**Background**

Laboratories and wet benches that handle acids, bases, solvents and pure water need a small hand valve in their sampling and supply lines. It hangs in its tubing, with no bracket. Samples go to trace analysis, so the valve must add nothing to the liquid.

**Goals**

- Open or shut in one movement of one hand, without regripping, at 0.5 N·m or less. The setting shows at arm's length and stays where it is left.
- Flow either way: 5 l/min of water at a drop of 1 bar, with 3 mm clear throughout.
- Tight when shut, and to the outside, at 3.45 bar gauge up to 65 °C and at 0.1 bar absolute.
- At most 0.2 ml trapped when shut.
- Tubes are fitted and changed by hand, and hold a pull of 30 N.
- The valve comes apart without tools for soaking.

**Constraints**

- Tube: 1/4 inch PFA, 6.35 mm outside (at times 6.25 mm), 4.15 mm bore, cut square.
- Liquids: hydrofluoric, hydrochloric, nitric and sulphuric acid, peroxide, ammonia, solvents.
- No metal, rubber or grease anywhere.
- Liquid at −18 to 65 °C; occasional flushes at up to 121 °C without pressure.
- A straight pull of 100 N on the handle at room temperature must not draw the valve apart.
- At most 80 mm long, 60 mm high and 40 mm wide at any setting, and 60 g.
- 10,000 a year. A premium product: purity and tightness come before price.
- The maker is a plastics fittings firm with machining, moulding, welding, printing and clean assembly, and suppliers of resin, rod, sheet, tube and tooling.

**Design reasoning**

**1. What the brief loads**

Three loads matter.

- Pressure pushes a tube out with π/4 × 6.35² × 0.345 MPa = 10.9 N, so the 30 N pull governs the tube joint.
- The handle carries 0.5 N·m in use and 100 N when someone pulls the valve by it.
- The slow load is creep. With no rubber or spring, the plastic itself must keep the seal pressed, also after hot flushes.

**2. A straight plug, squeezed for life**

A ball valve would need two seats, a stem seal and a body that opens, with liquid trapped behind the ball. A cross-drilled plug needs none of these.

A taper plug can be retightened, but at a taper of 1 in 10, restoring 0.05 mm of squeeze lowers the flow hole by 0.5 mm. The port has only 0.44 mm to spare above and below the hole. It would also let the user set the torque wrong.

I choose a straight plug that passes right through the body. Pressure then puts no end load on it, and flow can run either way. The price is that a plug that weeps must be replaced.

**3. Two fluoropolymers**

Everything is PFA or PTFE, unfilled, which bear the listed chemicals. The body and tube nuts are PFA, which can be injection moulded. The plug is PTFE, for its low friction, and so are the handle bar and retainer. PTFE cannot be melt moulded, so these three are turned.

**4. How tight and how long the seal is**

The bore is 10 mm and the plug's sealing band 10.2 mm, a squeeze of 2%. The barrel is 16 mm across at mid-height. A thick-ring sum gives the contact pressure as 0.02 / (2.74/E body + 0.54/E plug), with assumed moduli:

- New, 600 and 500 MPa: 3.5 MPa.
- After a day, 360 and 300 MPa: 2.1 MPa.
- Crept at 65 °C, 80 and 70 MPa: 0.48 MPa, against a line pressure of 0.345 MPa.

The band is 11 mm long. At a friction of 0.08 its torque after a day is 0.08 × 2.1 × π × 10 × 11 × 5 = 290 N·mm, or 0.29 N·m. A band over the full 17 mm of bore would take 0.45 N·m, and about 0.75 N·m when new.

A 22 mm barrel would raise the contact by about 30%, and the torque with it, and add 5 to 6 g, over half of what the mass limit leaves.

Above the band a 10.05 mm journal takes side loads from the handle. Below it a cone from 9.7 to 10.2 mm leads the plug in.

**5. Hole, ports and land**

The flow hole is 4 mm. The ports are 4.9 mm where they meet the bore, so they leave the hole fully open even if the handle is a few degrees off. The hole's mouths are countersunk so that their edges don't shave the bore.

With the valve shut, 35° of solid plug lies between hole and port, or 3.1 mm along the bore. The handle can therefore stop 20° either side of shut and still leave 1.3 mm of land. That is why I leave out an end stop.

Peroxide left in a closed hole gives off gas that can burst out. A 1 mm vent therefore joins the flow hole to one port when shut, and still opens fully into it with the handle 20° off. The land towards the other port then has to seal alone. As the plug can be shut two ways, half a turn apart, the vent may face either port, and the land at each has to be sound. With the valve open, the vent is a dead end of 0.002 ml.

**6. A bar that points along the flow**

A round bar, 33 mm long and 8.58 mm across, crosses the plug's head parallel to the flow hole: along the tube is open, across is shut. At 0.5 N·m each end takes 500 / 33 = 15 N.

The bar sits 24.8 mm above the flow axis. Its underside is then 8.5 mm higher than the nuts' ribs, which leaves room for fingertips.

Torque passes by the bar bearing on the walls of its hole. The press fit of 0.08 mm only centres it. Since that fit will creep, a low bead on the bar sits in a groove in the hole.

**7. Holding the plug without pinching it**

The head's shoulder rests on the barrel and sets the height of the flow hole. Below, a retainer screws onto the plug's M8 × 1 tail until its boss locks against a face of the plug. Its ring then stands 0.15 mm clear of the barrel and turns with the plug, so turning the valve cannot unscrew it. A ring tightened on the barrel itself would rub, and its setting would change the torque.

The boss is 11.5 mm across, for a wall of 1.75 mm round the thread. That is wider than the bore, so the body has a 12 mm recess for it.

Under a 100 N pull the 6.7 mm neck carries 100 / 35.3 = 2.8 MPa, and the ring bears on the barrel's end at 100 / 40.8 = 2.5 MPa. The bar, pulled at its very ends, carries 50 × 9.5 / 62 = 7.7 MPa in bending where it enters the head, and up to 50 × 13 / 62 = 10.5 MPa inside it if the head bears evenly along it. PTFE yields at roughly 10 MPa at room temperature, so the bar has to be tested.

**8. Gripping plain tube by hand**

A barb inside a 4.15 mm bore leaves 2.75 mm even with a 0.7 mm wall, short of the 3 mm asked. A flare needs a heated tool. I use a compression joint with the ferrule moulded into the nut, so there is no separate ferrule to drop.

The ferrule has a nose 0.4 mm thick and 1.5 mm long, and behind it a cone 20° from the axis. The body's seat is 23°, so the tip touches first and closes on the tube. The thread is M16 × 1. From first touch the nut can travel 2 mm, two turns, before its floor meets the arm's end and protects the tube. I expect 1.5 turns to make the joint, when the cone meets the seat, with half a turn left for undersize tube or for retightening after creep.

The nose is thin to keep the tube open. A plain 20° cone with a 0.5 mm tip would narrow it to 2.7 mm at two turns, even if ferrule and tube kept their wall thickness. The thin nose slides into the tube's socket, 6.67 mm across at the tip. If the squeezed walls thicken so far that they keep their whole cross-section, the bore left is √(6.67² − (7.25² − 6.45²) − (6.35² − 4.15²)) = 3.2 mm. The price is grip: the tube is dented by about 0.25 mm all round, where the plain cone would dent it by 0.7 mm.

**9. Making 10,000 a year**

- **Body:** injection moulded with the barrel along the pull and a slide in each port. The barrel and cores have 0.5° of draft. The arm threads form in the mould halves, and the gate is on the barrel's side, away from the cone seats. A moulded bore is not round enough for this seal, so it is reamed. The ends are faced to 19 mm within 0.05 mm, which keeps the end play.
- **Tube nuts:** injection moulded on an unscrewing core. Their ribs stop them turning in the tool and give the grip.
- **Plug:** turned from rod, head first. Shank, shoulder, stop face and thread then share one chucking. The cross holes are cut in one set-up, so bar and flow hole stay parallel, and the vent is drilled square to them.
- **Handle bar:** turned, with the whole press seat in one chucking.
- **Retainer:** turned and tapped in one chucking, so its two working faces share a zero.
- **Bought:** resin and rod only. No fasteners or seals.

**10. Order of assembly**

1. Wash and dry all pieces.
2. Press the bar through the head until its bead seats.
3. Pair plug and body by gauge to 0.19 to 0.21 mm of squeeze, and press the plug down to its shoulder.
4. Hold the bar and screw the retainer tight against the plug.
5. Run on both nuts until the ferrules touch.
6. After a day, check torque, test for leaks open, then in both shut settings, half a turn apart, with pressure on each port in turn, and bag.

**11. Check against the brief**

- One movement of one hand: 90°, but to be tested, as only the tubing holds the body against the turn.
- Visible setting: met, with the bar along the flow hole.
- Holds its setting: to be tested. Friction alone does this, and it falls to about 0.07 N·m after hot creep.
- Torque of 0.5 N·m: to be tested. About 0.3 N·m after a day; a plug just pressed in, as after soaking, may slightly exceed the limit. If it does, the band must be shorter.
- 3 mm clear: to be tested at two turns. The plug has 4 mm, and by the sum in section 8 the ferrule leaves about 3.2 mm in the tube.
- 5 l/min at 1 bar: to be tested. The speed is 6.6 m/s in the hole, but 10.4 m/s where each ferrule narrows the tube to 3.2 mm. The velocity head there is 0.54 bar, so only 1.9 such heads may be lost in the whole valve.
- Flow either way: met, the two ports are alike.
- Tight at 3.45 bar from −18 to 65 °C, and at 0.1 bar absolute: to be tested. The land away from the vent must seal alone in both shut settings, whichever way the pressure acts, even with the handle 20° off shut.
- Trapped volume: met, π/4 × 4² × 10 + π/4 × 1² × 3 = 128 mm³, or 0.13 ml with the vent.
- Tubes fitted by hand, 30 N pull: to be tested, as the thin nose grips less than a plain cone, and dents a 6.25 mm tube by only about 0.2 mm.
- Apart without tools: to be tested. The retainer should unscrew with a rubber glove; the plug then needs a push of about 0.08 × 2.1 × π × 10 × 11 = 58 N.
- Liquids, no metal, rubber or grease: met.
- Adds nothing to the liquid: to be tested on washed valves.
- 121 °C flushes: to be tested.
- 100 N on the handle: to be tested. By the sums above the bar may just yield when pulled at its very ends, even at room temperature. If the test bends it, it must be cut to 28 mm, which brings the stress down to 50 × 10.5 / 62 = 8.5 MPa.
- Size: met, 69 mm long, 50.2 mm high and about 33 mm wide.
- Mass: met, about 50 g.
- Cost: not costed.

Weak spots:

- Nothing takes up wear, and a scratched plug is scrap.
- Sealing in a cold line after a hot flush is the least certain point and needs a prototype. It stays open until then; if the plug weeps, the squeeze or the barrel must grow, and the torque be worked out again.
- With the vent, one land has to hold the line where two would share the work.

design.py (build123d, millimetres) builds the pieces and their assembly, and ends with product, the parts list, where each made piece names the folder of its shop programs. Its other words: bodies: what moves as one, the first standing still; joins: how the copies of a body hold; joints: a tree, each at 0 in the pose drawn; holds_by: the pair that keeps a setting, or hand, or load; stops: copies that meet at the end of a range; order: each copy with the way it comes from, and how far; show: about six seconds of the product at work; comes_out: pulls right out; yearly: how many are made in a year; spec: the ratings, loads, sizes and flows of such a product.

FILE: design.py
"""PFA two-way plug valve with a PTFE plug, for 1/4 inch tube."""
from math import cos, radians, sin, tan

from build123d import *


DRAFT = tan(radians(0.5))  # cores and barrel
GRIP_DRAFT = tan(radians(1))  # outside of the nuts, and short walls

# Body: origin where the flow axis (x) crosses the plug axis (z)
BARREL_D, BARREL_H = 16, 19  # faced to height within 0.05, which keeps the plug's end play
BORE_D, BORE_CHAMFER = 10, 0.6  # reamed H7
RECESS_D, RECESS_H, RECESS_R = 12, 1.8, 0.4  # under the bore, clear of the retainer's boss
ARM_D, ARM_BLEND = 13, 1
THREAD_D, PITCH, THREAD_FROM = 16, 1, 15  # ISO metric fine M16 x 1; moulded, drawn plain
THREAD_CHAMFER = 0.7
ARM_END, END_D, END_CONE = 28.5, 13.5, 2.5  # the end face stops the nut before it crushes the tube
TUBE_D = 6.35  # 1/4 inch PFA tube
SOCKET_D, SOCKET_DEPTH = TUBE_D + 0.2, 14
PASSAGE_D = 4.8
SEAT_D, SEAT_ANGLE = 11.5, 23  # cone that closes the ferrule

# Plug: origin on the flow axis
HEAD_D, HEAD_H, HEAD_R = 14, 26, 3
SQUEEZE = 0.2
BAND_D, BAND_H = BORE_D + SQUEEZE, 11  # seals and holds the setting; short, so that fingers turn it
JOURNAL_D, BAND_RAMP = BORE_D + 0.05, 0.5  # above the band; bears side loads on the handle
FLOW_D, FLOW_SINK_D = 4, 5.4  # both mouths are countersunk, so that they don't shave the bore
VENT_D, VENT_SINK_D = 1, 1.6  # lets gas out of the shut flow hole into one port
STOP_D = 9.7  # small end of the lead-in cone; the retainer is tightened against its face
NECK_D, NECK_H = 6.7, 1.5  # thread relief
TAIL_D, TAIL_PITCH, TAIL_L, TAIL_CHAMFER = 8, 1, 5, 0.6  # ISO metric fine M8 x 1
TAIL_GRIP = 0.05  # its flanks are cut this much full on diameter: the retainer runs stiff and stays put
BAR_HOLE_D, BAR_UP = 8.5, 15.3  # reamed H7; height above the shoulder
GROOVE_D, GROOVE_W = 9, 2.5  # in the middle of the bar hole, for the bar's bead

# Handle bar
BAR_D, BAR_L = BAR_HOLE_D + 0.08, 33  # press fit
BAR_CHAMFER, BAR_ANGLE, BAR_R = 1.5, 30, 1
BEAD_D, BEAD_W, BEAD_RAMP = 8.8, 2.3, 0.4  # keeps the bar centred when the fit has crept

# Retainer: origin on its underside
RING_D, RING_H, RING_CHAMFER = 14, 5, 0.3
END_PLAY = 0.15  # the ring turns with the plug, clear of the barrel even when cold
BOSS_D, BOSS_H = 11.5, NECK_H + END_PLAY  # spans the relief, so that the whole thread is engaged

# Tube nut: origin at its mouth
NUT_D, NUT_L, NUT_R = 22.5, 16, 1.8
RIBS, RIB_D, RIB_L = 36, 1.5, 14.2
NUT_DEPTH, NUT_THREAD_L = 12, 11
POCKET_D = 14.8  # behind the thread, within its crests, so that the core unscrews
FERRULE_D, FERRULE_LAND, FERRULE_ANGLE = 10, 0.4, 20  # the slender nose closes and dents the tube
NOSE_L = 1.5  # thin for this length ahead of the cone, so that the tube keeps 3 mm clear
FERRULE_BORE = TUBE_D + 0.1  # at the tip, whose square edge bites
ROOT_R, NUT_LEAD = 0.6, 0.4  # corners of the floor; lead-ins for thread and tube
NUT_AT = 18.5  # mouth from the plug axis, with the ferrule just on its seat

BAR_TURN = -25  # from open

SHOULDER_Z = BARREL_H / 2
TOP_Z = SHOULDER_Z + HEAD_H
BAR_Z = SHOULDER_Z + BAR_UP
STOP_Z = NECK_H - SHOULDER_Z
TAIL_Z = -SHOULDER_Z - TAIL_L
AXIS_Z = RING_H + END_PLAY + SHOULDER_Z
SOCKET_X = ARM_END - SOCKET_DEPTH
BAR_END_D = BAR_D - 2 * BAR_CHAMFER * tan(radians(BAR_ANGLE))
TIP_D = FERRULE_BORE + 2 * FERRULE_LAND
ON_BASE = (Align.CENTER, Align.CENTER, Align.MIN)


def seat_x(d):
    """Where the arm's cone seat has this diameter."""
    return ARM_END - (SEAT_D - d) / 2 / tan(radians(SEAT_ANGLE))


def make_port():
    """The hollow of one arm: passage, tube socket and cone seat."""
    mouth_d = SOCKET_D + 2 * DRAFT * (seat_x(SOCKET_D) - SOCKET_X)
    with BuildPart() as port:
        with BuildSketch():
            Polygon((0, 0), (ARM_END, 0), (ARM_END, SEAT_D / 2), (seat_x(mouth_d), mouth_d / 2),
                    (SOCKET_X, SOCKET_D / 2), (SOCKET_X, PASSAGE_D / 2 + DRAFT * SOCKET_X),
                    (0, PASSAGE_D / 2), align=None)
        revolve(axis=Axis.X)
    return port.part


def make_cross():
    """The body's outside: barrel and two threaded arms."""
    with BuildPart() as cross:
        with BuildSketch(Plane.XZ):
            Polygon((0, 0), (ARM_END, 0), (ARM_END, END_D / 2),
                    (ARM_END - END_CONE, THREAD_D / 2), (THREAD_FROM, THREAD_D / 2),
                    (THREAD_FROM - THREAD_CHAMFER, ARM_D / 2), (0, ARM_D / 2), align=None)
            mirror(about=Plane.YZ)
        revolve(axis=Axis.X)
        Cone(BARREL_D / 2 + DRAFT * SHOULDER_Z, BARREL_D / 2 - DRAFT * SHOULDER_Z, BARREL_H, rotation=(0, 0, 90))
        fillet(cross.edges().filter_by(GeomType.BSPLINE), ARM_BLEND)
        split(bisect_by=Plane.XY)
        mirror(about=Plane.XY)  # the barrel is drafted both ways from the parting plane
    return cross.part


def make_recess():
    """The hollow under the bore."""
    with BuildPart() as recess:
        with Locations((0, 0, -SHOULDER_Z)):
            Cone(RECESS_D / 2, RECESS_D / 2 - GRIP_DRAFT * RECESS_H, RECESS_H, align=ON_BASE)
        fillet(recess.edges().sort_by(Axis.Z)[-1], RECESS_R)
    return recess.part


def make_body():
    cross, port, recess = make_cross(), make_port(), make_recess()
    with BuildPart() as body:
        add(cross)
        Hole(BORE_D / 2)
        chamfer(body.edges(Select.LAST).filter_by(GeomType.CIRCLE).group_by(Axis.Z)[-1], BORE_CHAMFER)
        add(recess, mode=Mode.SUBTRACT)
        with PolarLocations(0, 2):
            add(port, mode=Mode.SUBTRACT)
    return body.part


def make_plug():
    with BuildPart() as plug:
        with BuildSketch(Plane.XZ):
            Polygon((0, TAIL_Z), (TAIL_D / 2 - TAIL_CHAMFER, TAIL_Z), (TAIL_D / 2, TAIL_Z + TAIL_CHAMFER),
                    (TAIL_D / 2, -SHOULDER_Z), (NECK_D / 2, -SHOULDER_Z), (NECK_D / 2, STOP_Z),
                    (STOP_D / 2, STOP_Z), (BAND_D / 2, -BAND_H / 2), (BAND_D / 2, BAND_H / 2),
                    (JOURNAL_D / 2, BAND_H / 2 + BAND_RAMP), (JOURNAL_D / 2, SHOULDER_Z),
                    (HEAD_D / 2, SHOULDER_Z), (HEAD_D / 2, TOP_Z), (0, TOP_Z), align=None)
        revolve(axis=Axis.Z)
        fillet(plug.edges().sort_by(Axis.Z)[-1], HEAD_R)
        with BuildSketch(Plane.YZ):  # the bar lies along the flow hole, and shows its setting
            Circle(FLOW_D / 2)
            with Locations((0, BAR_Z)):
                Circle(BAR_HOLE_D / 2)
        extrude(amount=HEAD_D, both=True, mode=Mode.SUBTRACT)
        with PolarLocations(BAND_D / 2, 2), Locations(Plane.YZ):
            CounterSinkHole(FLOW_D / 2, FLOW_SINK_D / 2, BAND_D / 2, 90)
        with PolarLocations(BAND_D / 2, 1, -90), Locations(Plane.YZ):
            CounterSinkHole(VENT_D / 2, VENT_SINK_D / 2, BAND_D / 2, 90)
        with Locations((0, 0, BAR_Z)):
            Cylinder(GROOVE_D / 2, GROOVE_W, rotation=(0, 90, 0), mode=Mode.SUBTRACT)
    return plug.part


def make_handle_bar():
    with BuildPart() as bar:
        with BuildSketch():
            Polygon((0, 0), (BAR_L / 2, 0), (BAR_L / 2, BAR_END_D / 2),
                    (BAR_L / 2 - BAR_CHAMFER, BAR_D / 2), (BEAD_W / 2, BAR_D / 2),
                    (BEAD_W / 2 - BEAD_RAMP, BEAD_D / 2), (0, BEAD_D / 2), align=None)
            mirror(about=Plane.YZ)
        revolve(axis=Axis.X)
        fillet(bar.faces().filter_by(Axis.X).edges(), BAR_R)
    return bar.part


def make_retainer():
    with BuildPart() as ring:
        Cylinder(RING_D / 2, RING_H, align=ON_BASE)
        chamfer(ring.edges().sort_by(Axis.Z)[0], RING_CHAMFER)
        Cylinder(BOSS_D / 2, RING_H + BOSS_H, align=ON_BASE)
        Hole(TAIL_D / 2)
    return ring.part


def make_tube_nut():
    tip_z = seat_x(TIP_D) - NUT_AT
    nose_d = TIP_D + 2 * GRIP_DRAFT * NOSE_L
    cone_z = tip_z + NOSE_L + (FERRULE_D - nose_d) / 2 / tan(radians(FERRULE_ANGLE))
    with BuildPart() as nut:
        with BuildSketch(Plane.XZ) as section:
            Polygon((THREAD_D / 2, 0), (NUT_D / 2, 0), (NUT_D / 2 - GRIP_DRAFT * NUT_L, NUT_L),
                    (FERRULE_BORE / 2 + DRAFT * (NUT_L - tip_z), NUT_L), (FERRULE_BORE / 2, tip_z),
                    (TIP_D / 2, tip_z), (nose_d / 2, tip_z + NOSE_L), (FERRULE_D / 2, cone_z),
                    (FERRULE_D / 2 + GRIP_DRAFT * (NUT_DEPTH - cone_z), NUT_DEPTH),
                    (POCKET_D / 2, NUT_DEPTH), (POCKET_D / 2, NUT_THREAD_L), (THREAD_D / 2, NUT_THREAD_L), align=None)
            fillet(section.vertices().group_by(Axis.Y)[-2], ROOT_R)
            fillet(section.vertices().group_by(Axis.Y)[-1].sort_by(Axis.X)[-1], NUT_R)
            chamfer([section.vertices().group_by(Axis.Y)[end].sort_by(Axis.X)[0] for end in (0, -1)], NUT_LEAD)
        revolve(axis=Axis.Z)
        with BuildSketch(), Locations((NUT_D / 2, 0)):
            Circle(RIB_D / 2)
        with BuildSketch(Plane.XY.offset(RIB_L)), Locations((NUT_D / 2 - GRIP_DRAFT * RIB_L, 0)):
            Circle(RIB_D / 2 - DRAFT * RIB_L)
        rib = loft(mode=Mode.PRIVATE)
        with PolarLocations(0, RIBS):
            add(rib)
    return nut.part


if __name__ == "__main__":
    nut = make_tube_nut()
    assembly = Compound(children=[
        Location((0, 0, AXIS_Z)) * make_body(),  # Body-1
        Location((0, 0, AXIS_Z), (0, 0, BAR_TURN)) * make_plug(),  # Plug-1
        Location((0, 0, AXIS_Z + BAR_Z), (0, 0, BAR_TURN)) * make_handle_bar(),  # Handle bar-1
        Location((0, 0, 0)) * make_retainer(),  # Retainer-1
        Location((-NUT_AT, 0, AXIS_Z), (0, -90, 0)) * nut,  # Tube nut-1
        Location((NUT_AT, 0, AXIS_Z), (0, 90, 0)) * nut,  # Tube nut-2
    ])

ARM_THREADS = [{"male": True, "d": THREAD_D, "pitch": PITCH, "from": [side * ARM_END, 0, 0],
                "to": [side * THREAD_FROM, 0, 0]} for side in (-1, 1)]
NUT_THREADS = [{"male": False, "d": THREAD_D, "pitch": PITCH, "from": [0, 0, 0], "to": [0, 0, NUT_THREAD_L]}]
TAIL_THREADS = [{"male": True, "d": TAIL_D, "pitch": TAIL_PITCH, "from": [0, 0, TAIL_Z], "to": [0, 0, -SHOULDER_Z]}]
RING_THREADS = [{"male": False, "d": TAIL_D, "pitch": TAIL_PITCH, "from": [0, 0, RING_H + BOSS_H], "to": [0, 0, 0]}]
OPEN, SHUT = -BAR_TURN, -BAR_TURN - 90
NUT_OFF = 360 * (ARM_END - NUT_AT) / PITCH
RATED_BAR = 3.45  # gauge
DERATING = [[-18, RATED_BAR], [65, RATED_BAR], [115, 0], [121, 0]]  # deg C and bar, in straight lines between
NATURAL_PFA = "clear plastic, milky translucent"

product = {
    "name": "PFA two-way plug valve",
    "yearly": 10000,
    "pieces": {
        "Body": {"folder": "body", "material": "PFA", "finish": NATURAL_PFA, "threads": ARM_THREADS},
        "Plug": {"folder": "plug", "material": "PTFE", "finish": "white plastic", "threads": TAIL_THREADS},
        "Handle bar": {"folder": "handle_bar", "material": "PTFE", "finish": "white plastic"},
        "Retainer": {"folder": "retainer", "material": "PTFE", "finish": "white plastic", "threads": RING_THREADS},
        "Tube nut": {"folder": "tube_nut", "material": "PFA", "finish": NATURAL_PFA,
                     "threads": NUT_THREADS},
    },
    "bodies": {"body": ["Body-1"], "plug": ["Plug-1", "Handle bar-1", "Retainer-1"],
               "left nut": ["Tube nut-1"], "right nut": ["Tube nut-2"]},
    "joins": [["Handle bar-1", "Plug-1", "press"]],  # its bead also snaps into the groove of the hole
    "joints": [
        {"name": "plug", "type": "hinge", "on": "body", "moves": "plug", "at": [0, 0, AXIS_Z], "axis": [0, 0, 1],
         "holds_by": ["Plug-1", "Body-1"]},
        # 0 is finger tight; on a tube 1.5 turns more close the ferrule, and at 2 the nut meets the arm
        *[{"name": name, "type": "screw", "on": "body", "moves": name, "at": [side * NUT_AT, 0, AXIS_Z],
           "axis": [side, 0, 0], "pitch": PITCH, "range": [0, NUT_OFF], "comes_out": True}
          for name, side in (("left nut", -1), ("right nut", 1))],
    ],
    "stops": [{"joint": "left nut", "at": 0, "between": ["Tube nut-1", "Body-1"]},
              {"joint": "right nut", "at": 0, "between": ["Tube nut-2", "Body-1"]}],
    "order": [
        {"put": ["Body-1"]},
        {"group": "plug", "steps": [
            {"put": ["Plug-1"]},
            {"put": ["Handle bar-1"], "from": [cos(radians(BAR_TURN)), sin(radians(BAR_TURN)), 0], "travel": 30}]},
        {"put": ["@plug"], "from": [0, 0, 1], "travel": 30},
        # Retainer and nuts are screwed on along these lines
        {"put": ["Retainer-1"], "from": [0, 0, -1], "travel": 10},
        {"put": ["Tube nut-1"], "from": [-1, 0, 0], "travel": 15},
        {"put": ["Tube nut-2"], "from": [1, 0, 0], "travel": 15},
    ],
    "show": [
        {"move": {"left nut": 720, "right nut": 720}, "seconds": 1},
        {"move": {"left nut": 0, "right nut": 0}, "seconds": 1},
        {"move": {"plug": OPEN}, "seconds": 0.8},
        {"move": {"plug": SHUT}, "seconds": 1.4},
        {"move": {"plug": OPEN - 180}, "seconds": 1.4},
    ],
    "spec": {
        "size": [2 * (NUT_AT + NUT_L), None, AXIS_Z + TOP_Z], "grams": 50,
        "bar": RATED_BAR, "vacuum": ["Body-1"], "mbar": 100, "range_c": [-18, 121], "derating": DERATING,
        "wetted": ["Body-1", "Plug-1", "Tube nut-1", "Tube nut-2"],
        "meets": ["HF", "HCl", "HNO3", "H2SO4", "H2O2", "NH4OH"],
        "mates": [[copy, f"quick coupling {TUBE_D}", [side * (NUT_AT + NUT_L), 0, AXIS_Z], [side, 0, 0]]
                  for copy, side in (("Tube nut-1", -1), ("Tube nut-2", 1))],
        "flows": [{"of": "acid", "bar": RATED_BAR, "in": [-NUT_AT, 0, AXIS_Z], "out": [NUT_AT, 0, AXIS_Z],
                   "open": {"plug": OPEN}, "shut": {"plug": SHUT}, "bore": 3.2}],
        "loads": [{"in": "Body-1", "bar": RATED_BAR}, {"joint": "plug", "newton_metres": 0.5},
                  {"on": "Handle bar-1", "newtons": 100, "way": [0, 0, 1], "at": [0, 0, AXIS_Z + BAR_Z]}],
    },
}
